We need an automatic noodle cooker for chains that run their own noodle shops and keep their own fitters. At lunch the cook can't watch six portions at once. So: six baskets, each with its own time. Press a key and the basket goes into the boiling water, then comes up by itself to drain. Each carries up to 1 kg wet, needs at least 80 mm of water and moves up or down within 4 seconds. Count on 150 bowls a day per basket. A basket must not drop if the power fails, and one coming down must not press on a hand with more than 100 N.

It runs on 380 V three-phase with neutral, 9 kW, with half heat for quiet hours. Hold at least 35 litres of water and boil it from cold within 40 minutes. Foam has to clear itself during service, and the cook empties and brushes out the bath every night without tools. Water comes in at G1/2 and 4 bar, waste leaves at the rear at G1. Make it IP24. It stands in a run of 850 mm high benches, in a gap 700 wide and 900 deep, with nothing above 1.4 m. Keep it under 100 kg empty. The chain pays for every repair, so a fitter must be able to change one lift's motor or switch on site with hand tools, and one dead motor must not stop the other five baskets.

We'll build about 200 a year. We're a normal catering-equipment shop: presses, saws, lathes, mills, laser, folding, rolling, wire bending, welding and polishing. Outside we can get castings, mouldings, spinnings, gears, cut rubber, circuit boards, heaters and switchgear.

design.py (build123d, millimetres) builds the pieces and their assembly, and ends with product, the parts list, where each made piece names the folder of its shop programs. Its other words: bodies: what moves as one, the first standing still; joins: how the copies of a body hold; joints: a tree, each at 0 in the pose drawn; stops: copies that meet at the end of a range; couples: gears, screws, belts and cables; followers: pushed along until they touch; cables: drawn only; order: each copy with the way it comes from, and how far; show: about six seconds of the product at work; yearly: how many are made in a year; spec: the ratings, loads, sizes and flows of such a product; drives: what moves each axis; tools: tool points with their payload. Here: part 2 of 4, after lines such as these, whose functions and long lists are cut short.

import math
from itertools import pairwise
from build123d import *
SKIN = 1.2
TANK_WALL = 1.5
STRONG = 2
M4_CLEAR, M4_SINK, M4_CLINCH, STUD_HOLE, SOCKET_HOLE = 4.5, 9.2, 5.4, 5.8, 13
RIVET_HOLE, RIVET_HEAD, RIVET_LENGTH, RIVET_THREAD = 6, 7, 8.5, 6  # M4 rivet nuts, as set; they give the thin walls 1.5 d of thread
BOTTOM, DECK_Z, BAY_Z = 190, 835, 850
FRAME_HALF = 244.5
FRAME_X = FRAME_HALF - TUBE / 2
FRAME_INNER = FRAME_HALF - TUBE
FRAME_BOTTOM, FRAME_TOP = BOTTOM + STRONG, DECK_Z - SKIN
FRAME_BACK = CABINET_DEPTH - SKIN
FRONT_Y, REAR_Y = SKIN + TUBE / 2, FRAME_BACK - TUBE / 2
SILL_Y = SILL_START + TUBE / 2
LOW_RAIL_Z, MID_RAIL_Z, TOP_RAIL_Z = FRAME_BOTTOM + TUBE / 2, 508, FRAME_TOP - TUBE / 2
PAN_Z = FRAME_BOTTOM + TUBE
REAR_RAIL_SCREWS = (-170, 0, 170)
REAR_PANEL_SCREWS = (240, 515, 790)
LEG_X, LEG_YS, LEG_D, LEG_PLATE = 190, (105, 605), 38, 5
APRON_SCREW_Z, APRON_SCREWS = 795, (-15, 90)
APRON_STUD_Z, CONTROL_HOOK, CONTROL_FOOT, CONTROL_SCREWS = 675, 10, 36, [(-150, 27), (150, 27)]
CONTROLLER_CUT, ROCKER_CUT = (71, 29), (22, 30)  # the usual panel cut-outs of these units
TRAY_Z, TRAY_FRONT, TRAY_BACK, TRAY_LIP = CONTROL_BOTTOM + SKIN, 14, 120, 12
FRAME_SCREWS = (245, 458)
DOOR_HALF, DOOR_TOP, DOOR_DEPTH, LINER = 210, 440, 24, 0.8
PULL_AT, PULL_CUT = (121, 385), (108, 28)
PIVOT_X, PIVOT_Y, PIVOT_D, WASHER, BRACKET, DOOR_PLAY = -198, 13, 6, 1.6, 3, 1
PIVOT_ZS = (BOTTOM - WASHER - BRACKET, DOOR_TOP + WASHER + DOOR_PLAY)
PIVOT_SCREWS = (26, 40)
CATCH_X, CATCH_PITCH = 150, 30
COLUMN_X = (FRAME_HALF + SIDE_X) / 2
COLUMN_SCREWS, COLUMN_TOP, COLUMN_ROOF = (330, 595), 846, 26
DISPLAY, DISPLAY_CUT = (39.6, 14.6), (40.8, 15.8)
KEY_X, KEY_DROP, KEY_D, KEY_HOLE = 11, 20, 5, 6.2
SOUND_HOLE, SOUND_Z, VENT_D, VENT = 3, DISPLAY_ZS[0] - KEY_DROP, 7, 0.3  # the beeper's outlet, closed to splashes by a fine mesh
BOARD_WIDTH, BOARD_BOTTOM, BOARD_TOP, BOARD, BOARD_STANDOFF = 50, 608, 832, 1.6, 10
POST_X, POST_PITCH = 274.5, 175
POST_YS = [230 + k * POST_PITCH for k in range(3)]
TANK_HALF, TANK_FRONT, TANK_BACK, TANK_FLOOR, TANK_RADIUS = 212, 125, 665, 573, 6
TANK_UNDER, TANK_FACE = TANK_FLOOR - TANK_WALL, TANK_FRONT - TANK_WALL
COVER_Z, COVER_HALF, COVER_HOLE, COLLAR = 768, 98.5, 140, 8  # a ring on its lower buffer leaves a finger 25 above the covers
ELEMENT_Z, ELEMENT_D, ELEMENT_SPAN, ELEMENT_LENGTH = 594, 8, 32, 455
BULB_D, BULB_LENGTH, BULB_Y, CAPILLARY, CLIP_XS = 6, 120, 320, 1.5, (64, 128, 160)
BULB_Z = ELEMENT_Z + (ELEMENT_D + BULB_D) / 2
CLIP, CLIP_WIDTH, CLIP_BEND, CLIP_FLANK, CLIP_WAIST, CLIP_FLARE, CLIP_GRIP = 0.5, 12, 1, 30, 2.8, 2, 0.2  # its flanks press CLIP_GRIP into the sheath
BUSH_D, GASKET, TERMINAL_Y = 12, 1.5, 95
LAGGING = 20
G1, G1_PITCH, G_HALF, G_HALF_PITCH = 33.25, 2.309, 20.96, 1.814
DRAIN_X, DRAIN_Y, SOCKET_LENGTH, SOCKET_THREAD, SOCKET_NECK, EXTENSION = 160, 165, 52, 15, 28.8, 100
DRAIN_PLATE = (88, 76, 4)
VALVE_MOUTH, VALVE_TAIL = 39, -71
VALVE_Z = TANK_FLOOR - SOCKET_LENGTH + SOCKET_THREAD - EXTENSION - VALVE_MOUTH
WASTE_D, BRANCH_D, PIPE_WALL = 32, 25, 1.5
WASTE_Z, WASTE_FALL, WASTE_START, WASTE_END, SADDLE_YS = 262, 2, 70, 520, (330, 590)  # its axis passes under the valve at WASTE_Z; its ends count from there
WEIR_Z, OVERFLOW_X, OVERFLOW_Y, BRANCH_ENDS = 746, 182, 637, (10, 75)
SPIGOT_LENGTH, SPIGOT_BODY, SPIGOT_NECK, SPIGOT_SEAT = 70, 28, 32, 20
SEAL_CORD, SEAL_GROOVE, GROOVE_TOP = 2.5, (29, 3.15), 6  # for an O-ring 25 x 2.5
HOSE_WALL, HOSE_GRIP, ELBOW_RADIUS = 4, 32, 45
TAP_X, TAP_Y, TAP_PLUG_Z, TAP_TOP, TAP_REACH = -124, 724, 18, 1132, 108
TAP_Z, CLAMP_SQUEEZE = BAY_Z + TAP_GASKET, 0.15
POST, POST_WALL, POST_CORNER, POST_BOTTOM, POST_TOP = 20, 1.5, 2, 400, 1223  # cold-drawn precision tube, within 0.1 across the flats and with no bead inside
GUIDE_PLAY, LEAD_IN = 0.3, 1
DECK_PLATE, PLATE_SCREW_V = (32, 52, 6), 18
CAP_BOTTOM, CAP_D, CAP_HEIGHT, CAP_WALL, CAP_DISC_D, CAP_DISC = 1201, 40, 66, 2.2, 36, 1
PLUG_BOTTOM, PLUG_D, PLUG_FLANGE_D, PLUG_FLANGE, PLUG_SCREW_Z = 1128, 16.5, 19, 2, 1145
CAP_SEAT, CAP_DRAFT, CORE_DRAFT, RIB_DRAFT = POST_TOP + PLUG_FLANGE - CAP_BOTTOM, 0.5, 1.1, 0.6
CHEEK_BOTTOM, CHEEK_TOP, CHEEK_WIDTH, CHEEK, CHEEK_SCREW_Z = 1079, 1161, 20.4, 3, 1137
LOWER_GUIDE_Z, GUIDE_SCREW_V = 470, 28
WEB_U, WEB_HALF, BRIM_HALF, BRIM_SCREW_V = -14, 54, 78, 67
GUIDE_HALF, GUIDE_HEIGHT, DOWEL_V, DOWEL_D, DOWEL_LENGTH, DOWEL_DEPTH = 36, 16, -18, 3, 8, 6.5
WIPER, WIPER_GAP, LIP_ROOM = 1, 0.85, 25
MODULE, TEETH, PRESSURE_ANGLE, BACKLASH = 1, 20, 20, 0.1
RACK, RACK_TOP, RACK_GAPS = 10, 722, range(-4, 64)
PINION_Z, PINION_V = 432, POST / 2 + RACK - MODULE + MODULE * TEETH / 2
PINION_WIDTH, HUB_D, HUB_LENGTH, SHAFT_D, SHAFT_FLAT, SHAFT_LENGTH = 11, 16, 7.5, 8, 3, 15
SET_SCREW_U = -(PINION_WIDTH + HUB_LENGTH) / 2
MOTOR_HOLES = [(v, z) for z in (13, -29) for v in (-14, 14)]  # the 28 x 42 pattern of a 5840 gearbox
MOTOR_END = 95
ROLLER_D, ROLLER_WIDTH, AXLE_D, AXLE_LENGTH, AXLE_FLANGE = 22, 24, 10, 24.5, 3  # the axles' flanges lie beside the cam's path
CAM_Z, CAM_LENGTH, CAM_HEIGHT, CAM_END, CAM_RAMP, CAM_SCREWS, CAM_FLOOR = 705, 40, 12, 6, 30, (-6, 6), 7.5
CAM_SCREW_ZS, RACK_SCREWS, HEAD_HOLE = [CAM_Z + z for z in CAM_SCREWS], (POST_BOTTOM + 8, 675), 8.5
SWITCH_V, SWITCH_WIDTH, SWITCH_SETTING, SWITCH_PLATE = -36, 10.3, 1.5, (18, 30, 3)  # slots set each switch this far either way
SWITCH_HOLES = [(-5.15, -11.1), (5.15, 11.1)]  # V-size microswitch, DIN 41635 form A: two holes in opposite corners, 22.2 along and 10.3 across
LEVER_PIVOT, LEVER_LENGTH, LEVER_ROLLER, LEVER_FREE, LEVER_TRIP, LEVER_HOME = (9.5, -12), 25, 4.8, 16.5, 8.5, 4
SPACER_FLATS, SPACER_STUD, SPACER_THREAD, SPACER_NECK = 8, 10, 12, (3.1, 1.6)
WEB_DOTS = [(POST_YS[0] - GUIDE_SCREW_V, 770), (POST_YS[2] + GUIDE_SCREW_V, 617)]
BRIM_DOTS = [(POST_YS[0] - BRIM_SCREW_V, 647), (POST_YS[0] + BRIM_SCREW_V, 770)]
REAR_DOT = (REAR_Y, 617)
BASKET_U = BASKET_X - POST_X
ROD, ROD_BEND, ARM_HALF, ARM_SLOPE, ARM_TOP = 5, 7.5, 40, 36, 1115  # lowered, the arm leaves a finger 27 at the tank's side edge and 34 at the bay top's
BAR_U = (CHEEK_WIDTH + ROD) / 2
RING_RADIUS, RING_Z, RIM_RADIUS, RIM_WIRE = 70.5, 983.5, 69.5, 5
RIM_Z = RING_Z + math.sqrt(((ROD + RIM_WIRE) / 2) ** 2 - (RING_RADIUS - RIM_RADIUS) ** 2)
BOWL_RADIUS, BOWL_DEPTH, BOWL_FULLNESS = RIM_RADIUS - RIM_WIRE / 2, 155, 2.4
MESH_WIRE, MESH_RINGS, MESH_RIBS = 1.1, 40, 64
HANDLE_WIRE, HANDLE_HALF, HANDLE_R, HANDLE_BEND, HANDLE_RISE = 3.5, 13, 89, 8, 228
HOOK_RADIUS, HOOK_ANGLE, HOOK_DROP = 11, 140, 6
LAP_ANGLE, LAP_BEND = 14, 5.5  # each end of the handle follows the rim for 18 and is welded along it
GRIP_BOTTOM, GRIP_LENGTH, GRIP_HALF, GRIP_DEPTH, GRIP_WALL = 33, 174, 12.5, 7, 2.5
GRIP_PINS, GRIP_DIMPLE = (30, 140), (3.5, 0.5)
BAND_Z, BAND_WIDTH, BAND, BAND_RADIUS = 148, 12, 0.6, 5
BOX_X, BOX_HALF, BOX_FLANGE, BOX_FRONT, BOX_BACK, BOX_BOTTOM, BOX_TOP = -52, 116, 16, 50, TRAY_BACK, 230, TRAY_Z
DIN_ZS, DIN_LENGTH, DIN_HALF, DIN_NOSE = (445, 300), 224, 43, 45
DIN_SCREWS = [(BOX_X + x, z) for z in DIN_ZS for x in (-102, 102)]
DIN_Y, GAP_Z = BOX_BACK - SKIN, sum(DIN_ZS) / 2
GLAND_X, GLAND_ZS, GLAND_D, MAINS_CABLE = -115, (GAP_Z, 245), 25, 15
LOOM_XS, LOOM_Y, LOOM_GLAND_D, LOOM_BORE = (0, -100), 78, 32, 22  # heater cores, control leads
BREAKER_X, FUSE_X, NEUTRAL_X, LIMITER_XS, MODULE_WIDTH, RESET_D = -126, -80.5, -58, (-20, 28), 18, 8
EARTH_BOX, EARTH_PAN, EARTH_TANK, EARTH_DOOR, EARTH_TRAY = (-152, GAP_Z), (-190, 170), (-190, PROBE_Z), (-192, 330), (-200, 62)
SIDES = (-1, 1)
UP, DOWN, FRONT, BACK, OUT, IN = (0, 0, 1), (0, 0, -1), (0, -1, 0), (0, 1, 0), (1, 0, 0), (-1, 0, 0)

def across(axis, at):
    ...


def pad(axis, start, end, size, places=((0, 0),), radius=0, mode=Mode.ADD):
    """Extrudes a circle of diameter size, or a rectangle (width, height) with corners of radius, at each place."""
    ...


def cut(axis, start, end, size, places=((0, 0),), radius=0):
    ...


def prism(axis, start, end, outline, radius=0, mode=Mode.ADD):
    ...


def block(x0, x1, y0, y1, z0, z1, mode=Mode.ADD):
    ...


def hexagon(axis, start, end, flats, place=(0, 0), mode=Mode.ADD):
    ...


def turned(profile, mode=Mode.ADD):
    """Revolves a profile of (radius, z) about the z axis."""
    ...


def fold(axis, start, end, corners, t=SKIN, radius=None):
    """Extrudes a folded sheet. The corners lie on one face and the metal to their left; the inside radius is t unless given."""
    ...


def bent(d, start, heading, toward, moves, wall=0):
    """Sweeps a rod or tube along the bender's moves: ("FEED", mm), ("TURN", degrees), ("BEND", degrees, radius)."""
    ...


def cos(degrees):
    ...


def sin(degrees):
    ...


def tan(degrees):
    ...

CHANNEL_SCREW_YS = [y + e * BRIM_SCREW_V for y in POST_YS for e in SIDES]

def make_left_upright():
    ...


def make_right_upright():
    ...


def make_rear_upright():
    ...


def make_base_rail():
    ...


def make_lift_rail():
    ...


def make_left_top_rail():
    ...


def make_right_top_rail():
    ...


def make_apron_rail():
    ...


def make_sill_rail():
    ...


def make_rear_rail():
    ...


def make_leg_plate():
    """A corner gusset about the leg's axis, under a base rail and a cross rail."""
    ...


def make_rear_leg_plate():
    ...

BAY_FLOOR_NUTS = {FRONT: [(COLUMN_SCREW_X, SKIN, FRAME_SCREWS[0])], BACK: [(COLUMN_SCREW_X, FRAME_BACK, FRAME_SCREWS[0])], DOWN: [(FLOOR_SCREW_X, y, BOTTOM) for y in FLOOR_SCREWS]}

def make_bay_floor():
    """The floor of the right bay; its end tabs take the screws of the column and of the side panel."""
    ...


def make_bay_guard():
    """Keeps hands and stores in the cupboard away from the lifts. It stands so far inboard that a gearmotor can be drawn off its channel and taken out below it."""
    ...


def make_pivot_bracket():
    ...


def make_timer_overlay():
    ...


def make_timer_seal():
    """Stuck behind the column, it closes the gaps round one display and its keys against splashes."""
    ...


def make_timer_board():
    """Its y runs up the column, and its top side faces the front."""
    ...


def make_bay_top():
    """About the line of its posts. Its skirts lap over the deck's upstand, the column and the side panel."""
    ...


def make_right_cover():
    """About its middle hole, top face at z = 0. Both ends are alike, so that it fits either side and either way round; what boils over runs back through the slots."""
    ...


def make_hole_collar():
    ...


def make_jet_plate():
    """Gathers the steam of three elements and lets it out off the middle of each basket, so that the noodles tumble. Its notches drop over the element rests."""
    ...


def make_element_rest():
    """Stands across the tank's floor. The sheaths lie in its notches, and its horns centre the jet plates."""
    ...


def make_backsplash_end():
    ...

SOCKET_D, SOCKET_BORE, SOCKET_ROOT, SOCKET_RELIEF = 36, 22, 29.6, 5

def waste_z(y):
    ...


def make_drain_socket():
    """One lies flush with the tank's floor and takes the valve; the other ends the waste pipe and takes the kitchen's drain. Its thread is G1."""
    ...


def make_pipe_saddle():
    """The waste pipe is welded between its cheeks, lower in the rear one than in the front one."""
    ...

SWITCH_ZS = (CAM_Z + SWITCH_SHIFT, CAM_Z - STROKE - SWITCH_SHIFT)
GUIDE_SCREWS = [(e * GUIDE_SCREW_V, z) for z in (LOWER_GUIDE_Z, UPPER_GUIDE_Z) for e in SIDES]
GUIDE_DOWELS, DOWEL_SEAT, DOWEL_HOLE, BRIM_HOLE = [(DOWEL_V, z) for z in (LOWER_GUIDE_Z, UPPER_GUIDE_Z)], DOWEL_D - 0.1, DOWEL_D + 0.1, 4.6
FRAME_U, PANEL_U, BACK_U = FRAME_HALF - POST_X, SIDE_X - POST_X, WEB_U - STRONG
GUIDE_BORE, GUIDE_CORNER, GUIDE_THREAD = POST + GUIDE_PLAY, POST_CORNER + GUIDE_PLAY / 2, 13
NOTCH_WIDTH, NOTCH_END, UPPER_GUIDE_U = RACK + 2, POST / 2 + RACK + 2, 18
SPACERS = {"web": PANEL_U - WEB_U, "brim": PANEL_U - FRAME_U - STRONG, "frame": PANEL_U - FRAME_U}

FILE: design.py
def spacer(length):
    """Holds the side panel off the frame: an M4 stud at one end, an M4 thread in the other."""
    neck, relief = SPACER_NECK
    with BuildPart() as part:
        hexagon("z", 0, length, SPACER_FLATS)
        turned([(0, -SPACER_STUD), (1.5, -SPACER_STUD), (2, 0.5 - SPACER_STUD), (2, -relief), (neck / 2, -relief), (neck / 2, 0), (0, 0)])
        cut("z", length - SPACER_THREAD, length, 4)
    return part.part


def make_web_spacer():
    return spacer(SPACERS["web"])


def make_brim_spacer():
    return spacer(SPACERS["brim"])


def make_frame_spacer():
    return spacer(SPACERS["frame"])


def make_drip_shield():
    """Hangs on the lower guide's screws and roofs the gearbox."""
    knee, reach = LOWER_GUIDE_Z - 11, 36
    with BuildPart() as part:
        fold("y", -GUIDE_HALF, WEB_HALF - 5, [(BACK_U - reach, knee - reach * tan(5)), (BACK_U, knee), (BACK_U, LOWER_GUIDE_Z + 8)])
        cut("x", BACK_U - SKIN, BACK_U, M4_CLEAR, GUIDE_SCREWS[:2])
    return part.part


def lead_in(z, size):
    """Chamfers the mouth of the post's bore in the underside, which lies at z."""
    underside = max(faces().filter_by(Plane.XY).filter_by_position(Axis.Z, z - 0.01, z + 0.01), key=lambda face: face.area)
    chamfer(underside.inner_wires().sort_by(SortBy.LENGTH)[-1].edges(), size)


def guide_block(end):
    """A dowel places it on the channel."""
    block(WEB_U, end, -GUIDE_HALF, GUIDE_HALF, -GUIDE_HEIGHT / 2, GUIDE_HEIGHT / 2)
    cut("z", -GUIDE_HEIGHT, GUIDE_HEIGHT, (GUIDE_BORE, GUIDE_BORE), radius=GUIDE_CORNER)
    cut("x", WEB_U, WEB_U + GUIDE_THREAD, 4, [(e * GUIDE_SCREW_V, 0) for e in SIDES])
    cut("x", WEB_U, WEB_U + DOWEL_DEPTH, DOWEL_SEAT, [(DOWEL_V, 0)])


def make_lower_guide():
    with BuildPart() as part:
        guide_block(PANEL_U)
        cut("z", -GUIDE_HEIGHT, GUIDE_HEIGHT, (NOTCH_WIDTH, NOTCH_END), [(0, NOTCH_END / 2)], GUIDE_CORNER)
        cut("x", PANEL_U - GUIDE_THREAD, PANEL_U, 4, [(e * GUIDE_SCREW_V, 0) for e in SIDES])
        lead_in(-GUIDE_HEIGHT / 2, LEAD_IN)
    return part.part


BOSS_D, BOSS_HEIGHT, BOSS_THREAD, BOSSES = 7, SKIN + WIPER_GAP, 12.5, [(0, e * PLATE_SCREW_V) for e in SIDES]
BOSS_TOP = GUIDE_HEIGHT / 2 + BOSS_HEIGHT


def make_upper_guide():
    """It carries the bay top. Its bosses pass through that, locate it and set the wiper's squeeze; their holes are blind, so no water passes."""
    with BuildPart() as part:
        guide_block(UPPER_GUIDE_U)
        pad("z", 0, BOSS_TOP, BOSS_D, BOSSES)
        cut("z", BOSS_TOP - BOSS_THREAD, BOSS_TOP, 4, BOSSES)
        lead_in(-GUIDE_HEIGHT / 2, LEAD_IN)
    return part.part


WIPER_SIZE, WIPER_CORNER, WIPER_BORE, WIPER_HOLE = (DECK_PLATE[0] - 1, DECK_PLATE[1] - 1), 3, POST - 0.3, BOSS_D + 0.4


def make_wiper():
    """Lies between the bay top and the deck plate, which clamp only its rim: the lip is free to bend, and presses the post with 11 N at most."""
    with BuildPart() as part:
        pad("z", 0, WIPER, WIPER_SIZE, radius=WIPER_CORNER)
        cut("z", 0, WIPER, (WIPER_BORE, WIPER_BORE), radius=POST_CORNER)
        cut("z", 0, WIPER, WIPER_HOLE, BOSSES)
    return part.part


PLATE_BORE, PLATE_TOP = POST + 0.8, BAY_Z + WIPER_GAP + DECK_PLATE[2]
PLATE_RELIEF = (LIP_ROOM - PLATE_BORE) / 2


def make_deck_plate():
    """The chamfer below leads it onto the post and leaves the wiper's lip room."""
    with BuildPart() as part:
        pad("z", -DECK_PLATE[2], 0, DECK_PLATE[:2], radius=3)
        cut("z", -DECK_PLATE[2], 0, (PLATE_BORE, PLATE_BORE), radius=POST_CORNER + 0.4)
        with Locations(*[(0, e * PLATE_SCREW_V) for e in SIDES]):
            CounterSinkHole(M4_CLEAR / 2, M4_SINK / 2, counter_sink_angle=90)
        lead_in(-DECK_PLATE[2], PLATE_RELIEF)
    return part.part


def make_post():
    """The rack's screws go in through one wall and clamp only the other."""
    with BuildPart() as part:
        pad("z", POST_BOTTOM, POST_TOP, (POST, POST), radius=POST_CORNER)
        cut("z", POST_BOTTOM, POST_TOP, (POST - 2 * POST_WALL,) * 2, radius=POST_CORNER - POST_WALL)
        cut("y", -POST, POST, 4.2, [(0, z) for z in (*RACK_SCREWS, *CAM_SCREW_ZS, CHEEK_SCREW_Z)])
        cut("y", -POST, 0, HEAD_HOLE, [(0, z) for z in RACK_SCREWS])
        cut("x", -POST, POST, 4.2, [(0, PLUG_SCREW_Z)])
    return part.part


PLUG_THREAD, PLUG_PILOT, PLUG_CHAMFER = 17, 20, 0.8
INSERT_D, INSERT_LENGTH, CAP_STUD = 7, 10, 25  # the hole of an M6 heat-set insert, whose knurl melts into its wall


def make_post_plug():
    """Gives the cheek screws and the cap's stud a thread inside the thin post. Its flange sits on the post's top, z = 0, and is welded there; the cross holes are then drilled through both."""
    with BuildPart() as part:
        pad("z", PLUG_BOTTOM - POST_TOP, 0, PLUG_D)
        pad("z", 0, PLUG_FLANGE, PLUG_FLANGE_D)
        levels = part.edges().filter_by(GeomType.CIRCLE).group_by(Axis.Z)
        chamfer(levels[0] + levels[-1], PLUG_CHAMFER)
        cut("z", PLUG_FLANGE - PLUG_THREAD, PLUG_FLANGE, 6)
        cut("z", PLUG_FLANGE - PLUG_PILOT, PLUG_FLANGE, 5)
        cut("y", -POST, POST, 4, [(0, CHEEK_SCREW_Z - POST_TOP)])
        cut("x", -POST, POST, 4, [(0, PLUG_SCREW_Z - POST_TOP)])
    return part.part


def make_rack():
    """Its back at y = 0, with a tooth gap at z = 0, where the pinion stands when the basket is up."""
    pitch, line = math.pi * MODULE, RACK - MODULE
    root, tip = [(pitch / 2 + BACKLASH) / 2 + h * MODULE * tan(PRESSURE_ANGLE) for h in (-1.25, 1)]
    with BuildPart() as part:
        block(-RACK / 2, RACK / 2, 0, RACK, POST_BOTTOM - PINION_Z, RACK_TOP - PINION_Z)
        with BuildSketch(across("x", -RACK / 2)), Locations(*[(0, k * pitch) for k in RACK_GAPS]):
            Polygon((line - 1.25 * MODULE, -root), (RACK, -tip), (RACK, tip), (line - 1.25 * MODULE, root), align=None)
        extrude(amount=RACK, mode=Mode.SUBTRACT)
        cut("y", 0, RACK, 4, [(0, z - PINION_Z) for z in (*RACK_SCREWS, *CAM_SCREW_ZS)])
    return part.part


HUB_END, SHAFT_END, PINION_PILOT, SHAFT_CHAMFER = -PINION_WIDTH / 2 - HUB_LENGTH, BACK_U + SHAFT_LENGTH, 6, 0.5


def make_pinion():
    """Its teeth lie about z = 0 and its hub below; the set screw comes from +y. The step in its bore stops on the end of the shaft."""
    pitch = MODULE * TEETH / 2
    base, root, tip = pitch * cos(PRESSURE_ANGLE), pitch - 1.25 * MODULE, pitch + MODULE

    def involute(radius):
        angle = math.acos(base / max(radius, base))
        return math.tan(angle) - angle

    def flank(radius, tooth, side):
        angle = 2 * math.pi * tooth / TEETH + side * ((math.pi * MODULE / 2 - BACKLASH) / 2 / pitch + involute(pitch) - involute(radius))
        return radius * math.cos(angle), radius * math.sin(angle)

    with BuildPart() as part:
        with BuildSketch(across("z", -PINION_WIDTH / 2)):
            with BuildLine():
                for k in range(TEETH):
                    for side in SIDES:
                        Line(flank(root, k, side), flank(base, k, side))
                        Spline([flank(base + (tip - base) * f, k, side) for f in (0, 0.1, 0.35, 0.65, 1)])
                    RadiusArc(flank(tip, k, -1), flank(tip, k, 1), -tip)
                    RadiusArc(flank(root, k, 1), flank(root, k + 1, -1), -root)
            make_face()
        extrude(amount=PINION_WIDTH)
        pad("z", HUB_END, 0, HUB_D)
        cut("z", HUB_END, PINION_WIDTH, PINION_PILOT)
        turned([(0, HUB_END), (SHAFT_D / 2 + SHAFT_CHAMFER, HUB_END), (SHAFT_D / 2, HUB_END + SHAFT_CHAMFER), (SHAFT_D / 2, SHAFT_END), (0, SHAFT_END)], Mode.SUBTRACT)
        cut("y", 0, HUB_D, 4, [(0, SET_SCREW_U)])
    return part.part


ROLLER_BORE, ROLLER_CHAMFER = AXLE_D + 0.2, 0.5


def make_roller():
    with BuildPart() as part:
        pad("z", 0, ROLLER_WIDTH, ROLLER_D)
        chamfer(part.edges().filter_by(GeomType.CIRCLE), ROLLER_CHAMFER)
        cut("z", 0, ROLLER_WIDTH, ROLLER_BORE)
    return part.part


AXLE_BORE = 4.2
AXLE_PROFILE = [(AXLE_D / 2 - 0.5, 0), (AXLE_D / 2, 0.5), (AXLE_D / 2, AXLE_LENGTH), (7, AXLE_LENGTH), (7, AXLE_LENGTH + AXLE_FLANGE)]


def make_axle():
    """A flanged sleeve on a screw; it carries the roller or a buffer."""
    with BuildPart() as part:
        turned([(0, 0), *AXLE_PROFILE, (0, AXLE_LENGTH + AXLE_FLANGE)])
        cut("z", 0, AXLE_LENGTH + AXLE_FLANGE, AXLE_BORE)
    return part.part


CAM_BORE, CAM_WELL = 4.2, 8
CAM_FLANK = [(CAM_LENGTH / 2, 0), (CAM_LENGTH / 2, CAM_END), (CAM_LENGTH / 2 - (CAM_HEIGHT - CAM_END) / tan(CAM_RAMP), CAM_HEIGHT)]
CAM_OUTLINE = CAM_FLANK + [(-x, z) for x, z in CAM_FLANK[::-1]]


def make_switch_cam():
    """Its foot at z = 0 and its length along x; its ramps press the switches, and its ends meet the buffers."""
    with BuildPart() as part:
        prism("y", -POST / 2, POST / 2, CAM_OUTLINE)
        cut("z", 0, CAM_HEIGHT, CAM_BORE, [(x, 0) for x in CAM_SCREWS])
        cut("z", CAM_FLOOR, CAM_HEIGHT, CAM_WELL, [(x, 0) for x in CAM_SCREWS])
    return part.part


def cap_envelope():
    """The cap's outside, with the bore for its insert and the seat for its disc."""
    top, well, bore = CAP_D / 2 - CAP_HEIGHT * tan(CAP_DRAFT), CAP_HEIGHT - CAP_DISC, INSERT_D / 2
    with BuildPart() as part:
        turned([(0, 0), (CAP_D / 2, 0), (top, CAP_HEIGHT), (CAP_DISC_D / 2 + 0.2, CAP_HEIGHT), (CAP_DISC_D / 2 + 0.15, well), (5, well), (4.5, CAP_SEAT + INSERT_LENGTH + 4), (bore + 0.05, CAP_SEAT + INSERT_LENGTH), (bore - 0.04, CAP_SEAT), (0, CAP_SEAT)])
    return part.part


def make_cap():
    """A cup with draft that screws onto the post's stud by hand; its boss holds a brass insert and seats on the plug, and four ribs stay the boss."""
    inner, roof = CAP_D / 2 - CAP_WALL, CAP_HEIGHT - CAP_DISC - CAP_WALL
    with BuildPart() as room:
        turned([(0, 0), (inner, 0), (inner - roof * tan(CORE_DRAFT), roof), (7.2, roof), (6.4, CAP_SEAT), (0, CAP_SEAT)])
        fillet(room.edges().filter_by(GeomType.CIRCLE).group_by(Axis.Z)[-1], 1)
        for turn in (0, 90, 180, 270):
            for z in (CAP_SEAT + 1, roof):
                with BuildSketch(Plane.XY.rotated((0, 0, turn)).offset(z)), Locations((5.5, 0)):
                    Rectangle(CAP_D / 2, 1 + 2 * (z - CAP_SEAT) * tan(RIB_DRAFT), align=(Align.MIN, Align.CENTER))
            loft(mode=Mode.SUBTRACT)
    with BuildPart() as part:
        add(cap_envelope())
        add(room.part, mode=Mode.SUBTRACT)
    return part.part


def make_cap_disc():
    with BuildPart() as part:
        pad("z", 0, CAP_DISC, CAP_DISC_D)
    return part.part


# Carrier: a hairpin of rod, a cross bar and a ring, welded to two cheeks

KNEE_U = BASKET_U + math.sqrt((RING_RADIUS + ROD) ** 2 - ARM_HALF ** 2)  # the legs rise on the ring's outside, clear of the handle's laps
ARM_FOOT_Z = RING_Z - ROD / 2
KNEE_Z = ARM_TOP - (BAR_U - KNEE_U) * tan(ARM_SLOPE)
BAR_Z = ARM_TOP - 2 * BAR_U * tan(ARM_SLOPE)
KNEE_SETBACK = ROD_BEND * tan((90 - ARM_SLOPE) / 2)
ARM_LEG = [
    ("FEED", KNEE_Z - ARM_FOOT_Z - KNEE_SETBACK),
    ("BEND", 90 - ARM_SLOPE, ROD_BEND), ("FEED", (BAR_U - KNEE_U) / cos(ARM_SLOPE) - KNEE_SETBACK - ROD_BEND),
]
ARM_PATH = ((KNEE_U, -ARM_HALF, ARM_FOOT_Z), UP, OUT, [*ARM_LEG, ("TURN", 90), ("BEND", 90, ROD_BEND), ("FEED", 2 * (ARM_HALF - ROD_BEND)), ("BEND", 90, ROD_BEND), ("TURN", -90), *ARM_LEG[::-1]])


def make_carrier_arm():
    with BuildPart() as part:
        bent(ROD, *ARM_PATH)
    return part.part


def make_carrier_bar():
    with BuildPart() as part:
        pad("y", ROD / 2 - ARM_HALF, ARM_HALF - ROD / 2, ROD)
    return part.part


def make_carrier_ring():
    with BuildPart() as part:
        Torus(RING_RADIUS, ROD / 2)
    return part.part


def make_cheek():
    with BuildPart() as part:
        pad("y", 0, CHEEK, (CHEEK_WIDTH, CHEEK_TOP - CHEEK_BOTTOM), [(0, (CHEEK_TOP + CHEEK_BOTTOM) / 2 - CHEEK_SCREW_Z)], 1.5)
        cut("y", 0, CHEEK, M4_CLEAR)
    return part.part


# Basket, about the centre of its rim

LAP_RADIUS = RIM_RADIUS + (RIM_WIRE + HANDLE_WIRE) / 2
LAP_START = math.degrees(math.asin((HANDLE_HALF + LAP_BEND) / (LAP_RADIUS + LAP_BEND)))
LAP_END = LAP_START + LAP_ANGLE
HANDLE_LAP = [("BEND", LAP_ANGLE, LAP_RADIUS), ("TURN", 180), ("BEND", 90 - LAP_START, LAP_BEND)]
HANDLE_LEG = [
    ("FEED", HANDLE_R - HANDLE_BEND - (LAP_RADIUS + LAP_BEND) * cos(LAP_START)), ("BEND", 90, HANDLE_BEND), ("FEED", HANDLE_RISE - HANDLE_BEND),
    ("TURN", 180), ("BEND", HOOK_ANGLE, HOOK_RADIUS), ("FEED", HOOK_DROP),
]
HANDLE_PATH = (
    (LAP_RADIUS * cos(LAP_END), -LAP_RADIUS * sin(LAP_END), 0), (sin(LAP_END), cos(LAP_END), 0), (-cos(LAP_END), sin(LAP_END), 0),
    [*HANDLE_LAP, ("TURN", -90), *HANDLE_LEG, ("TURN", 90), ("BEND", 180, HANDLE_HALF), ("TURN", -90), *HANDLE_LEG[::-1], ("TURN", 90), *HANDLE_LAP[::-1]],
)


def make_basket_rim():
    with BuildPart() as part:
        Torus(RIM_RADIUS, RIM_WIRE / 2)
    return part.part


def make_basket_handle():
    with BuildPart() as part:
        bent(HANDLE_WIRE, *HANDLE_PATH)
    return part.part


def make_basket_mesh():
    """A bowl of woven wire: rings outside, ribs inside, bound at the rim, at the bottom and along two seams."""
    outline = Edge.make_spline([Vector(BOWL_RADIUS * cos(a) ** (2 / BOWL_FULLNESS), -BOWL_DEPTH * sin(a) ** (2 / BOWL_FULLNESS)) for a in (0, 12, 24, 36, 48, 60, 72, 82)])

    def spot(k, depth, along=0):
        at, way = outline @ (k / MESH_RINGS), outline % (k / MESH_RINGS)
        return at + (Vector(way.Y, -way.X) * depth + way * along) * MESH_WIRE

    def rib(outer, inner):
        steps = range(0, MESH_RINGS + 1, 2)
        with BuildPart() as wire:
            prism("y", -MESH_WIRE / 2, MESH_WIRE / 2, [spot(k, outer) for k in steps] + [spot(k, inner) for k in reversed(steps)])
        return wire.part

    plain, seam = rib(0.8, 1.4), rib(0.2, 1.4)
    with BuildPart() as part:
        with BuildSketch(Plane.XZ):
            for k in range(MESH_RINGS + 1):
                depth, half = (1.8, 1.5) if k in (0, MESH_RINGS) else (0.6, 0.5)
                Polygon(spot(k, 0, half), spot(k, depth, half), spot(k, depth, -half), spot(k, 0, -half), align=None)
        revolve(axis=Axis.Z)
        pad("z", spot(MESH_RINGS, 0.2).Y, spot(MESH_RINGS, 1).Y, 2 * spot(MESH_RINGS, 0.6).X)
        add([Rot(0, 0, 360 * (k + 0.5) / MESH_RIBS) * (plain if k % (MESH_RIBS // 2) else seam) for k in range(MESH_RIBS)])
    return part.part


def grip_envelope():
    """Half a grip, solid: its parting face at z = 0, its length along y. The band lies in its waist."""
    start, end = (BAND_Z - GRIP_BOTTOM + e * (BAND_WIDTH / 2 + 0.1) for e in SIDES)
    with BuildPart() as waist:
        pad("y", start, end, (4 * GRIP_HALF, 4 * GRIP_DEPTH))
        cut("y", start, end, (2 * HANDLE_HALF + HANDLE_WIRE, 2 * (GRIP_DEPTH - BAND)), radius=BAND_RADIUS)
    with BuildPart() as part:
        with BuildSketch():
            Rectangle(2 * GRIP_HALF, GRIP_LENGTH, align=(Align.CENTER, Align.MIN))
            fillet(vertices().group_by(Axis.Y)[-1], GRIP_HALF - 1)
            fillet(vertices().group_by(Axis.Y)[0], 5)
        extrude(amount=GRIP_DEPTH, taper=2)
        fillet(part.faces().sort_by(Axis.Z)[-1].edges(), 3.5)
        add(waist.part, mode=Mode.SUBTRACT)
        with Locations(*[(0, y, GRIP_DEPTH) for y in GRIP_PINS]):
            Cone(GRIP_DIMPLE[0] / 2 - GRIP_DIMPLE[1], GRIP_DIMPLE[0] / 2, GRIP_DIMPLE[1], align=(Align.CENTER, Align.CENTER, Align.MAX), mode=Mode.SUBTRACT)
    return part.part


def make_grip_half():
    """Two of these close on the handle's wires; the pins of each enter the sockets of the other."""
    with BuildPart() as room:
        with BuildSketch(), Locations((0, GRIP_WALL)):
            Rectangle(2 * (GRIP_HALF - GRIP_WALL), GRIP_LENGTH - 2 * GRIP_WALL, align=(Align.CENTER, Align.MIN))
            fillet(vertices().group_by(Axis.Y)[-1], GRIP_HALF - 1 - GRIP_WALL)
            fillet(vertices().group_by(Axis.Y)[0], 5 - GRIP_WALL)
        extrude(amount=GRIP_DEPTH - GRIP_WALL, taper=2)
        fillet(room.faces().sort_by(Axis.Z)[-1].edges(), 1)
    with BuildPart() as part:
        add(grip_envelope())
        add(room.part, mode=Mode.SUBTRACT)
        for y in GRIP_PINS:
            with Locations((-4, y, 0)):
                Cone(2.3, 2.4, GRIP_DEPTH - 1, align=(Align.CENTER, Align.CENTER, Align.MIN))
                Cone(1.25, 1.2, GRIP_DEPTH - GRIP_WALL, align=(Align.CENTER, Align.CENTER, Align.MIN), mode=Mode.SUBTRACT)
            with Locations((4, y, 0)):
                Cone(1.5, 1.6, GRIP_DEPTH - 1, align=(Align.CENTER, Align.CENTER, Align.MIN))
                Cone(1.1, 1.15, 3, align=(Align.CENTER, Align.CENTER, Align.MAX))
        cut("y", 0, GRIP_LENGTH, HANDLE_WIRE, [(e * HANDLE_HALF, 0) for e in SIDES])
    return part.part


def make_grip_band():
    """Sprung open over the grip, closed in its waist and spot-welded to the handle's wires."""
    x, y, gap = GRIP_DEPTH, HANDLE_HALF + HANDLE_WIRE / 2 + BAND, 0.15
    with BuildPart() as part:
        fold("z", -BAND_WIDTH / 2, BAND_WIDTH / 2, [(x, gap), (x, y), (-x, y), (-x, -y), (x, -y), (x, -gap)], BAND, BAND_RADIUS)
    return part.part


# Standard parts. A screw bears on z = 0 and points to -z; nuts and washers stand on z = 0.


def shank(d, length):
    return [(d / 2, 0.12 * d - length), (0.38 * d, -length), (0, -length)]


def button_screw(d, length):
    head, high = 0.95 * d, 0.55 * d
    with BuildPart() as part:
        with BuildSketch(Plane.XZ):
            with BuildLine():
                Polyline((head, 0.15 * high), (head, 0), (d / 2, 0), *shank(d, length), (0, high), (0.4 * d, high))
                RadiusArc((0.4 * d, high), (head, 0.15 * high), d)
            make_face()
        revolve(axis=Axis.Z)
        hexagon("z", 0.4 * high, high, {3: 2, 4: 2.5}[d], mode=Mode.SUBTRACT)
    return part.part


def socket_screw(d, length):
    head, key = {3: (5.5, 2.5), 4: (7, 3), 6: (10, 5)}[d]
    with BuildPart() as part:
        turned([(0, d), (0.45 * head, d), (head / 2, 0.9 * d), (head / 2, 0), (d / 2, 0), *shank(d, length)])
        hexagon("z", 0.45 * d, d, key, mode=Mode.SUBTRACT)
    return part.part


def countersunk_screw(d, length):
    with BuildPart() as part:
        turned([(0, 0), (1.12 * d, 0), (d / 2, -0.62 * d), *shank(d, length)])
        hexagon("z", -0.44 * d, 0, 2.5, mode=Mode.SUBTRACT)
    return part.part


def set_screw(d, length):
    with BuildPart() as part:
        turned([(0, 0), (d / 2, 0), *shank(d, length)])
        hexagon("z", -0.39 * length, 0, d / 2, mode=Mode.SUBTRACT)
    return part.part


def nut(d, flats, high):
    with BuildPart() as part:
        hexagon("z", 0, high, flats)
        turned([(d / 2, 0), (flats / 2, 0), (0.6 * flats, 0.06 * flats), (0.6 * flats, high - 0.06 * flats), (flats / 2, high), (d / 2, high)], Mode.INTERSECT)
    return part.part


def ring(bore, outside, high):
    with BuildPart() as part:
        pad("z", 0, high, outside)
        cut("z", 0, high, bore)
    return part.part


def make_dowel():
    with BuildPart() as part:
        pad("z", 0, DOWEL_LENGTH, DOWEL_D)
        chamfer(part.edges().filter_by(GeomType.CIRCLE), 0.3)
    return part.part


def make_cap_insert():
    with BuildPart() as part:
        pad("z", -INSERT_LENGTH, 0, INSERT_D)
        cut("z", -INSERT_LENGTH, 0, 6)
    return part.part


def make_o_ring():
    with BuildPart() as part:
        Torus((BRANCH_D + SEAL_CORD) / 2, SEAL_CORD / 2)
    return part.part


def make_clinch_nut():
    with BuildPart() as part:
        turned([(2, -0.9), (M4_CLINCH / 2, -0.9), (M4_CLINCH / 2, 0), (3.95, 0), (3.95, 2), (2, 2)])
    return part.part


def make_flange_nut():
    with BuildPart() as part:
        add(nut(4, 7, 4.6))
        turned([(2, 0), (4.9, 0), (4.9, 0.8), (3.4, 1.4), (2, 1.4)])
    return part.part


STUD, STUD_FOOT, LOCK_WASHER = 12, 0.8, 0.5


def weld_stud(d, length):
    with BuildPart() as part:
        turned([(0, 0), (d / 2 + 0.75, 0), (d / 2 + 0.75, STUD_FOOT), (d / 2, STUD_FOOT), (d / 2, length - 0.5), (d / 2 - 0.5, length), (0, length)])
    return part.part


def make_board_standoff():
    with BuildPart() as part:
        pad("z", 0, BOARD_STANDOFF, 5)
        cut("z", 2, BOARD_STANDOFF, 3)
    return part.part

def make_rivet_nut():  # flush at z = 0; the bulge that setting raises behind the wall is left off
    hole, head, thread = RIVET_HOLE / 2, RIVET_HEAD / 2, RIVET_THREAD - RIVET_LENGTH
    with BuildPart() as part:
        turned([(2, -RIVET_LENGTH), (hole, -RIVET_LENGTH), (hole, hole - head), (head, 0), (2.3, 0), (2.3, thread), (2, thread)])
    return part.part


def make_pivot_pin():
    """Welded into the bracket, flush at z = 0."""
    with BuildPart() as part:
        turned([(0, 0), (PIVOT_D / 2, 0), (PIVOT_D / 2, 11), (PIVOT_D / 2 - 1, 12), (0, 12)])
    return part.part


def make_leg():
    top = FRAME_BOTTOM - LEG_PLATE
    with BuildPart() as part:
        turned([(0, 0), (12, 0), (14, 3), (15.5, 24), (LEG_D / 2, 26), (LEG_D / 2, top), (6, top), (6, top + 19), (5, top + 20), (0, top + 20)])
    return part.part


def gland(d, bore):  # a loom's insert has a hole for each lead
    body = d / 2 + 2.5
    with BuildPart() as part:
        turned([(0, -10), (d / 2, -10), (d / 2, 8), (body, 8), (body, 22), (body - 4, 29), (0, 29)])
        hexagon("z", 0, 5, 2 * body)
        cut("z", -10, 29, bore)
    return part.part


def make_drain_hose():
    """An elbow from the valve's tail, which it grips from z = 0 down, to the waste pipe."""
    setback = ELBOW_RADIUS * tan(45 - WASTE_FALL / 2)
    with BuildPart() as part:
        bent(WASTE_D + 2 * HOSE_WALL, (0, 0, 0), DOWN, BACK, [("FEED", VALVE_Z + VALVE_TAIL + HOSE_GRIP - WASTE_Z - setback), ("BEND", 90 - WASTE_FALL, ELBOW_RADIUS), ("FEED", WASTE_START + HOSE_GRIP - setback)], HOSE_WALL)
    return part.part


BRANCH_TOP, SPIGOT_END = waste_z(OVERFLOW_Y) + BRANCH_ENDS[1], TANK_FLOOR - SPIGOT_LENGTH


def make_overflow_hose():
    """From the branch, whose top is z = 0, in a slight S up to the spigot."""
    rise, shift = SPIGOT_END - BRANCH_TOP, OVERFLOW_X - DRAIN_X
    bend = ("BEND", 2 * math.degrees(math.atan(shift / rise)), (rise ** 2 + shift ** 2) / (4 * shift))
    with BuildPart() as part:
        bent(BRANCH_D + 2 * HOSE_WALL, (0, 0, -HOSE_GRIP), UP, OUT, [("FEED", HOSE_GRIP), bend, ("TURN", 180), bend, ("FEED", HOSE_GRIP)], HOSE_WALL)
    return part.part


def hose_clamp(d):
    with BuildPart() as part:
        pad("z", -4.5, 4.5, d + 1.4)
        block(-9, 9, -d / 2 - 10, -d / 2 + 2, -4.5, 4.5)
        hexagon("x", 9, 14, 7, (-d / 2 - 5.5, 0))
        cut("z", -4.5, 4.5, d)
    return part.part


# Bought units, modelled by their outsides


def make_gearmotor():
    """Its mounting face at x = 0, the output axis along x, the motor below."""
    with BuildPart() as part:
        pad("x", -34, 0, (40, 58), [(0, -9)], 4)
        pad("x", 0, STRONG, 14)
        pad("z", -MOTOR_END + 3, -38, 31, [(-17, 0)])
        pad("z", -MOTOR_END, -MOTOR_END + 3, 14, [(-17, 0)])
        cut("x", -20, STRONG, SHAFT_D + 0.1)
        cut("x", -9, 0, 4, MOTOR_HOLES)
    return part.part


def make_gearmotor_shaft():
    with BuildPart() as part:
        pad("x", -19.9, SHAFT_LENGTH, SHAFT_D - 0.02)
        chamfer(part.edges().filter_by(GeomType.CIRCLE).sort_by(Axis.X)[-1], SHAFT_CHAMFER)
        block(STRONG + 1, 30, SHAFT_FLAT, SHAFT_D, -SHAFT_D, SHAFT_D, Mode.SUBTRACT)
    return part.part


def make_limit_switch():
    """Its thickness along x, its lever side toward +y."""
    with BuildPart() as part:
        pad("x", -SWITCH_WIDTH / 2, SWITCH_WIDTH / 2, (16, 28), radius=2)
        for start in (-3.5, 2.3):
            pad("x", start, start + 1.2, (6, 4), [(LEVER_PIVOT[0] - 1, LEVER_PIVOT[1])], 1)
        cut("x", -SWITCH_WIDTH, SWITCH_WIDTH, 3.1, SWITCH_HOLES)
        cut("x", -SWITCH_WIDTH, SWITCH_WIDTH, 2.05, [LEVER_PIVOT])
    return part.part


def make_switch_lever():
    """About its pivot, with its roller up the z axis."""
    with BuildPart() as part:
        pad("x", -3.5, 3.5, 2)
        block(-2.2, 2.2, -0.25, 0.25, 0, LEVER_LENGTH)
        pad("x", -2.2, 2.2, LEVER_ROLLER, [(0, LEVER_LENGTH)])
    return part.part


def make_element():
    """A U of 8 mm sheath into +y; its two M12 x 1 bushes pass through the wall, whose wet face is y = 0."""
    half = ELEMENT_SPAN / 2
    legs, straight = [(-half, 0), (half, 0)], ELEMENT_LENGTH - half - ELEMENT_D / 2
    with BuildPart() as part:
        bent(ELEMENT_D, (-half, 0, 0), (0, 1, 0), (1, 0, 0), [("FEED", straight), ("BEND", 180, half), ("FEED", straight)])
        pad("y", GASKET, GASKET + 3, 20, legs)
        pad("y", -12, GASKET, BUSH_D, legs)
        pad("y", TERMINAL_Y - TANK_FRONT, -12, 9, legs)  # terminals in their boots
    return part.part


def probe(d, length, bore=0):
    """Into +z from the wall's wet face, on an M12 x 1 bush."""
    tail = TERMINAL_Y - TANK_FRONT
    with BuildPart() as part:
        turned([(0, tail), (3.5, tail), (3.5, -12), (BUSH_D / 2, -12), (BUSH_D / 2, GASKET), (10, GASKET), (10, GASKET + 3), (d / 2, GASKET + 3), (d / 2, length - 1), (d / 2 - 1, length), (0, length)])
        if bore:
            cut("z", tail, length, bore)
    return part.part


def make_limiter_probe():
    """The limiter's bulb, along x; it lies across all three elements of its stage."""
    with BuildPart() as part:
        pad("x", -BULB_LENGTH / 2, BULB_LENGTH / 2, BULB_D)
        fillet(part.edges().filter_by(GeomType.CIRCLE), 1.5)
    return part.part


def make_bulb_clip():
    """About the sheath's axis: its legs spring over the sheath, their slot straddles the bulb, and their flanks draw the two together."""
    half, bulb = ELEMENT_D / 2, BULB_Z - ELEMENT_Z
    knee = (half * cos(CLIP_FLANK) - half + CLIP_GRIP) / sin(CLIP_FLANK)
    waist = knee - (half - CLIP_WAIST) / tan(CLIP_FLANK)
    leg = [(half, bulb + BULB_D), (half, knee), (CLIP_WAIST, waist), (CLIP_WAIST + CLIP_FLARE, waist - CLIP_FLARE / tan(CLIP_FLANK))]
    with BuildPart() as part:
        fold("y", -CLIP_WIDTH / 2, CLIP_WIDTH / 2, [(-x, z) for x, z in leg[::-1]] + leg, CLIP, CLIP_BEND)
        cut("x", -ELEMENT_D, ELEMENT_D, (BULB_D, 4 * BULB_D), [(0, bulb - 1.5 * BULB_D)], BULB_D / 2)
    return part.part


def lagging(width, length, holes=()):
    with BuildPart() as part:
        pad("z", 0, LAGGING, (width, length))
        if holes:
            cut("z", 0, LAGGING, 44, holes)
    return part.part


def make_floor_lagging():
    """The drain and the overflow pass through it, and the drain plate beds into it."""
    drain, overflow = (DRAIN_X, DRAIN_Y - TANK_MIDDLE), (OVERFLOW_X, OVERFLOW_Y - TANK_MIDDLE)
    with BuildPart() as part:
        add(lagging(2 * TANK_HALF, TANK_LENGTH, [drain, overflow]))
        cut("z", LAGGING - DRAIN_PLATE[2], LAGGING, tuple(size + 2 * DRAIN_PLATE[2] for size in DRAIN_PLATE[:2]), [drain])
    return part.part


def make_drain_extension():
    """G1 to ISO 228, female at z = 0 and male below. It brings the valve down into the door's opening, away from the hot tank."""
    with BuildPart() as part:
        pad("z", -EXTENSION - SOCKET_THREAD, 0, G1)
        pad("z", -EXTENSION, 0, SOCKET_D)
        hexagon("z", -20, 0, 40)
        cut("z", -EXTENSION - SOCKET_THREAD, 0, 27)
        cut("z", -SOCKET_THREAD, 0, G1)
    return part.part


def make_valve_body():
    """About its ball: G1 socket above, hose tail below, and a lug that stops the lever both ways."""
    with BuildPart() as part:
        turned([(0, VALVE_TAIL), (WASTE_D / 2, VALVE_TAIL), (WASTE_D / 2, -34), (19, -34), (21, -20), (21, 22), (0, 22)])
        hexagon("z", 22, VALVE_MOUTH, 40)
        pad("y", -34, 0, 20)
        block(9, 19, -40, -28, -19, -9)
        pad("y", -32, -28, 48)
        cut("z", VALVE_TAIL, VALVE_MOUTH, 19)
        cut("z", VALVE_MOUTH - SOCKET_THREAD, VALVE_MOUTH, G1)
        cut("y", -34, 0, 10.1)
        Sphere(16.05, mode=Mode.SUBTRACT)
    return part.part


def make_valve_ball():
    """Ball, stem and lever, shut."""
    with BuildPart() as part:
        Sphere(16)
        pad("y", -38, 0, 10)
        pad("y", -38, -35, 18)
        block(-80, 0, -38, -35, -9, 9)
        block(0, 17, -38, -35, -9, -3)
        cut("x", -20, 20, 19)
    return part.part


TAP_NECK, SPOUT_D, SPOUT_SEAT = 85, 10, 20


def make_tap_body():
    """Stands on z = 0 with its G1/2 shank below."""
    with BuildPart() as part:
        turned([(0, -32), (G_HALF / 2, -32), (G_HALF / 2, 0), (17, 0), (16, 4), (11, 6), (11, 30), (7, 34), (7, TAP_NECK), (0, TAP_NECK)])
        pad("x", -16, 0, 16, [(0, TAP_PLUG_Z)])
        block(-22, -14, 6, 11, TAP_PLUG_Z - 3, TAP_PLUG_Z + 6)
        cut("z", -32, TAP_NECK, 7)
        cut("x", -16, 8, 11.1, [(0, TAP_PLUG_Z)])
        cut("z", TAP_NECK - SPOUT_SEAT, TAP_NECK, SPOUT_D + 0.05)
    return part.part


def make_tap_spout():
    """Swivels in the tap's neck, so that it can be turned away from the basket below."""
    rise = TAP_TOP - TAP_Z - TAP_REACH / 2 - TAP_NECK + SPOUT_SEAT
    with BuildPart() as part:
        bent(SPOUT_D, (0, 0, 0), (0, 0, 1), (0, -1, 0), [("FEED", rise), ("BEND", 180, TAP_REACH / 2), ("FEED", 10)], 1.5)
    return part.part


def make_tap_plug():
    """Plug and lever about the x axis, shut."""
    with BuildPart() as part:
        pad("x", -22, 7.9, 11)
        pad("x", -22, -17, (12, 46), [(0, 17)], 6)
        cut("y", -10, 10, 6)
    return part.part


def barbed_case(size, depth):
    """A case that clips into a cut-out of this size in a panel whose face is y = 0."""
    wide, high = size
    pad("y", 0, depth, (wide - 0.4, high - 0.4))
    for side in SIDES:
        prism("z", -4, 4, [(side * (wide / 2 - 1), SKIN), (side * (wide / 2 + 0.6), SKIN), (side * (wide / 2 - 1), SKIN + 12)][::side])


CONTROLLER_DEPTH, ROCKER_DEPTH = 56, 26


def make_controller():
    with BuildPart() as part:
        pad("y", -4, 0, (84, 33), radius=7)
        chamfer(part.faces().sort_by(Axis.Y)[0].edges(), 1.5)
        cut("y", -4, -3.6, (46, 20), [(-12, 0)], 1)
        pad("y", -4.6, -4, 7, [(x, z) for x in (20, 31) for z in (-5.5, 5.5)])
        barbed_case(CONTROLLER_CUT, CONTROLLER_DEPTH)
    return part.part


def make_rocker_case():
    with BuildPart() as part:
        pad("y", -2.5, 0, (30, 36), radius=2)
        barbed_case(ROCKER_CUT, ROCKER_DEPTH)
        cut("y", -2.5, 3, (19.2, 25.2))
    return part.part


def make_rocker():
    with BuildPart() as part:
        prism("x", -9.5, 9.5, [(3, -12.5), (3, 12.5), (-3, 12.5), (-3.8, 0), (-8, -12.5)])
    return part.part


def make_door_pull():
    with BuildPart() as part:
        pad("y", -2, 0, (114, 35), radius=1.5)
        barbed_case(PULL_CUT, 16)
        cut("y", -2, 14, (PULL_CUT[0] - 6, PULL_CUT[1] - 5), radius=2)
        block(3 - PULL_CUT[0] / 2, PULL_CUT[0] / 2 - 3, -2, 0, 5, PULL_CUT[1] / 2)
    return part.part


def make_door_catch():
    """Its foot on z = 0, about its screws; its poles face -y."""
    with BuildPart() as part:
        block(-22, 22, -8, 8, 0, 3)
        block(-9, 9, DOOR_DEPTH - SILL_Y, 8, 0, 14)
        cut("z", 0, 3, M4_CLEAR, [(e * CATCH_PITCH / 2, 0) for e in SIDES])
    return part.part


def make_display():
    """Four seven-segment digits; it stands on the board at z = 0."""
    high = BOARD_STANDOFF + SKIN
    digits = [(k - 1.5) * 9.5 for k in range(4)]
    with BuildPart() as part:
        pad("z", 0, high, DISPLAY)
        cut("z", high - 0.2, high, (4, 1), [(x, y) for x in digits for y in (-5, 0, 5)])
        cut("z", high - 0.2, high, (1, 4), [(x + e * 2.8, y) for x in digits for e in SIDES for y in (-2.5, 2.5)])
    return part.part


def make_sound_vent():
    with BuildPart() as part:
        pad("z", 0, VENT, VENT_D)
    return part.part


def make_key():
    with BuildPart() as part:
        pad("z", 0, 4, (6, 6))
        pad("z", 4, BOARD_STANDOFF + SKIN + 1.3, KEY_D)
        fillet(part.faces().sort_by(Axis.Z)[-1].edges(), 0.8)
    return part.part


PLUG_HEIGHT, SUPPLY_PLUG_HEIGHT = 10, 16.5


def board_plug(poles):
    """A keyed header with its plug in it."""
    with BuildPart() as part:
        pad("z", 0, 7, (2.5 * poles + 2.4, 5.8))
        pad("z", 7, PLUG_HEIGHT, (2.5 * poles + 1, 4.4))
    return part.part


def make_supply_plug():
    """A JST VH header of two poles with its latching plug."""
    with BuildPart() as part:
        pad("z", 0, 3.2, (7.9, 8.5))
        pad("z", 3.2, SUPPLY_PLUG_HEIGHT, (7.9, 7))
    return part.part


def make_din_rail():
    """Top-hat rail 35 x 7.5 to EN 60715; its back at y = 0."""
    with BuildPart() as part:
        half = [(0, 13.5), (-6.5, 13.5), (-6.5, 17.5), (-7.5, 17.5), (-7.5, 12.5), (-1, 12.5)]
        prism("x", -DIN_LENGTH / 2, DIN_LENGTH / 2, half + [(y, -z) for y, z in half[::-1]])
        cut("y", -1, 0, 5.2, [(x - BOX_X, 0) for x, _ in DIN_SCREWS[:2]])
    return part.part


def din_unit(width, nose, poles, button=0):
    """A unit that clips over the rail's flanges, with a row of terminal screws above and below its nose."""
    with BuildPart() as part:
        block(-width / 2, width / 2, -60, -4, -DIN_HALF, DIN_HALF)
        block(-width / 2, width / 2, -nose, -60, -DIN_NOSE / 2, DIN_NOSE / 2)
        if button:
            pad("y", -nose - button, -nose, RESET_D)
        block(-width, width, -7.5, -6.4, -17.6, 17.6, Mode.SUBTRACT)
        block(-width, width, -7.5, 0, -16.8, 16.8, Mode.SUBTRACT)
        cut("y", -60, -57, 5, [((k + 0.5) * width / poles - width / 2, e * 33) for k in range(poles) for e in SIDES])
    return part.part


# Where the copies stand

HANDS = ("Left", "Right")
STATIONS = [(side, y) for side in SIDES for y in POST_YS]
LIFT_NAMES = [f"{side} {place}" for side in ("left", "right") for place in ("front", "middle", "rear")]
LIFTS = [Pos(side * POST_X, y) * Rot(0, 0, 90 - 90 * side) for side, y in STATIONS]
BASKET = Pos(BASKET_U, 0, RIM_Z)
LEGS = [(side * LEG_X, y) for y in LEG_YS for side in SIDES]


def facing(x, y, z, way):
    """Stands a piece at this point with its z along way."""
    return Location(Plane((x, y, z), x_dir=(0, 1, 0) if way[0] else (1, 0, 0), z_dir=way))


def outward(side):
    return (side, 0, 0)


def each_lift(piece, *places):
    return [lift * place * piece for lift in LIFTS for place in places or [Location()]]


def on_board(side, x, z, way):
    """On the front or the back of a timer board."""
    return facing(side * COLUMN_X + x, SKIN + BOARD_STANDOFF + BOARD * (way == BACK), z, way)


def on_switches(u):
    return [Pos(u, SWITCH_V, z) * Rot(0, turn, 0) for z, turn in zip(SWITCH_ZS, (0, 180))]


def side_nuts(k):
    """The rivet nuts of one side of the frame: (the copy that holds it, its place, the way it faces)."""
    side, hand = SIDES[k], HANDS[k]
    x, out, upright, rear = side * FRAME_HALF, outward(side), f"{hand} upright-1", f"Rear upright-{k + 1}"
    return [
        *((upright, (side * FRAME_X, SKIN, z), FRONT) for z in FRAME_SCREWS), *((upright, (x, FRONT_Y, z), out) for z in COLUMN_SCREWS),
        *((rear, (side * FRAME_X, FRAME_BACK, z), BACK) for z in REAR_PANEL_SCREWS), (rear, (x, *REAR_DOT), out),
        *((rail, (x, y, z), out) for rail, z in ((f"Lift rail-{k + 1}", MID_RAIL_Z), (f"{hand} top rail-1", TOP_RAIL_Z)) for y in CHANNEL_SCREW_YS),
        *((f"Bay floor-{k + 1}", (side * at[0], *at[1:]), way) for way, places in BAY_FLOOR_NUTS.items() for at in places),
    ]


FRAME_NUTS = [
    *side_nuts(0), *side_nuts(1),
    *(("Apron rail-1", (x, SKIN, APRON_SCREW_Z), FRONT) for x in APRON_SCREWS),
    *((f"Rear rail-{n}", (x, FRAME_BACK, z), BACK) for n, z in ((1, LOW_RAIL_Z), (2, TOP_RAIL_Z)) for x in REAR_RAIL_SCREWS),
    *(("Sill rail-1", (CATCH_X + e * CATCH_PITCH / 2, SILL_Y, PAN_Z), UP) for e in SIDES),
    *(("Left upright-1", (-FRAME_INNER, FRONT_Y, z0 + z), OUT) for z0 in PIVOT_ZS for z in PIVOT_SCREWS),
]
SPACER_FEET = [(POST_X + WEB_U, y, z) for y, z in WEB_DOTS] + [(FRAME_HALF + STRONG, y, z) for y, z in BRIM_DOTS]
SWITCHES, LEVER_POSES = on_switches(WEB_U + SWITCH_WIDTH / 2), (LEVER_TRIP, LEVER_FREE)
PANEL_STUDS = [(side * FRAME_X, APRON_STUD_Z) for side in SIDES]
EARTH_STUDS = [
    facing(EARTH_BOX[0], DIN_Y, EARTH_BOX[1], FRONT), facing(*EARTH_PAN, PAN_Z + SKIN, UP),
    facing(EARTH_TANK[0], TANK_FACE, EARTH_TANK[1], FRONT), facing(EARTH_DOOR[0], DOOR_DEPTH, EARTH_DOOR[1], BACK), facing(*EARTH_TRAY, TRAY_Z + STRONG, UP),
]
TANK_MIDDLE, TANK_LENGTH = (TANK_FRONT + TANK_BACK) / 2, TANK_BACK - TANK_FRONT + 2 * TANK_WALL
LAGGING_Z, LAGGING_HEIGHT, FRONT_LAGGING = 670, 236, (652, 828)
LEDGE_Z = COVER_Z - SKIN
SUNK = (M4_SINK - 2.24 * 4) / 2  # of a countersunk head below the face

if __name__ == "__main__":
    lift_rail, base_rail, rear_rail, rear_upright = make_lift_rail(), make_base_rail(), make_rear_rail(), make_rear_upright()
    leg_plate, rear_leg_plate, leg, weld_nut, bay_floor = make_leg_plate(), make_rear_leg_plate(), make_leg(), nut(12, 19, 10), make_bay_floor()
    cover, splash_end, collar, jet_plate, bay_top = make_right_cover(), make_backsplash_end(), make_hole_collar(), make_jet_plate(), make_bay_top()
    element_rest, bulb_clip, limiter_gland, drain_socket, pipe_saddle = make_element_rest(), make_bulb_clip(), probe(8, 10, CAPILLARY), make_drain_socket(), make_pipe_saddle()
    element, gasket, bush_nut, sensor, bulb = make_element(), ring(BUSH_D, 19, GASKET), nut(BUSH_D, 18, 6), probe(5, 30), make_limiter_probe()
    side_lagging, large_clamp, small_clamp = lagging(TANK_LENGTH, LAGGING_HEIGHT), *(hose_clamp(d + 2 * HOSE_WALL * (1 - CLAMP_SQUEEZE)) for d in (WASTE_D, BRANCH_D))
    pivot_bracket, pivot_pin, controller, rocker_case, rocker = make_pivot_bracket(), make_pivot_pin(), make_controller(), make_rocker_case(), make_rocker()
    overlay, board, standoff, display, key, lift_plug, supply_plug = make_timer_overlay(), make_timer_board(), make_board_standoff(), make_display(), make_key(), board_plug(6), make_supply_plug()
    din_rail, contactor, limiter = make_din_rail(), din_unit(2 * MODULE_WIDTH, 66, 4), din_unit(45, 66, 3, 8)
    mains_gland, gland_nut, loom_gland, loom_nut = gland(GLAND_D, MAINS_CABLE), nut(GLAND_D, 30, 6), gland(LOOM_GLAND_D, LOOM_BORE), nut(LOOM_GLAND_D, 37, 6)
    pivot_washer, pivot_screw, rivet_nut, bay_guard, timer_seal, sound_vent = ring(6.4, 12, WASHER), countersunk_screw(4, 12), make_rivet_nut(), make_bay_guard(), make_timer_seal(), make_sound_vent()
    stud, flange_nut, m4_nut, lock_washer, clinch_nut = weld_stud(4, STUD), make_flange_nut(), nut(4, 7, 3.2), ring(4.3, 8, LOCK_WASHER), make_clinch_nut()
    m3x6, m4x6, m4x8, m4x10, m4x12, m4x35 = button_screw(3, 6), *(button_screw(4, length) for length in (6, 8, 10, 12, 35))
    web_spacer, brim_spacer, frame_spacer = make_web_spacer(), make_brim_spacer(), make_frame_spacer()
    assembly = Compound(children=[
        Pos(-FRAME_X, FRONT_Y) * make_left_upright(),  # Left upright-1
        Pos(FRAME_X, FRONT_Y) * make_right_upright(),  # Right upright-1
        *[Pos(s * FRAME_X, REAR_Y) * rear_upright for s in SIDES],  # Rear upright
        *[Pos(s * FRAME_X, 0, LOW_RAIL_Z) * base_rail for s in SIDES],  # Base rail
        *[Pos(s * FRAME_X, 0, MID_RAIL_Z) * Rot(0, 90 - 90 * s, 0) * lift_rail for s in SIDES],  # Lift rail
        Pos(-FRAME_X, 0, TOP_RAIL_Z) * make_left_top_rail(),  # Left top rail-1
        Pos(FRAME_X, 0, TOP_RAIL_Z) * make_right_top_rail(),  # Right top rail-1
        Pos(0, FRONT_Y, APRON_SCREW_Z) * make_apron_rail(),  # Apron rail-1
        Pos(0, SILL_Y, LOW_RAIL_Z) * make_sill_rail(),  # Sill rail-1
        *[Pos(0, REAR_Y, z) * rear_rail for z in (LOW_RAIL_Z, TOP_RAIL_Z)],  # Rear rail
        *[Pos(x, y, FRAME_BOTTOM - LEG_PLATE * (x > 0)) * Rot(0, 180 * (x < 0), 0) * leg_plate for x, y in LEGS[:2]],  # Front leg plate
        *[Pos(x, y, FRAME_BOTTOM - LEG_PLATE * (x > 0)) * Rot(0, 180 * (x < 0), 0) * rear_leg_plate for x, y in LEGS[2:]],  # Rear leg plate
        *[Pos(x, y, FRAME_BOTTOM) * weld_nut for x, y in LEGS],  # Leg nut
        *[Pos(x, y) * leg for x, y in LEGS],  # Leg
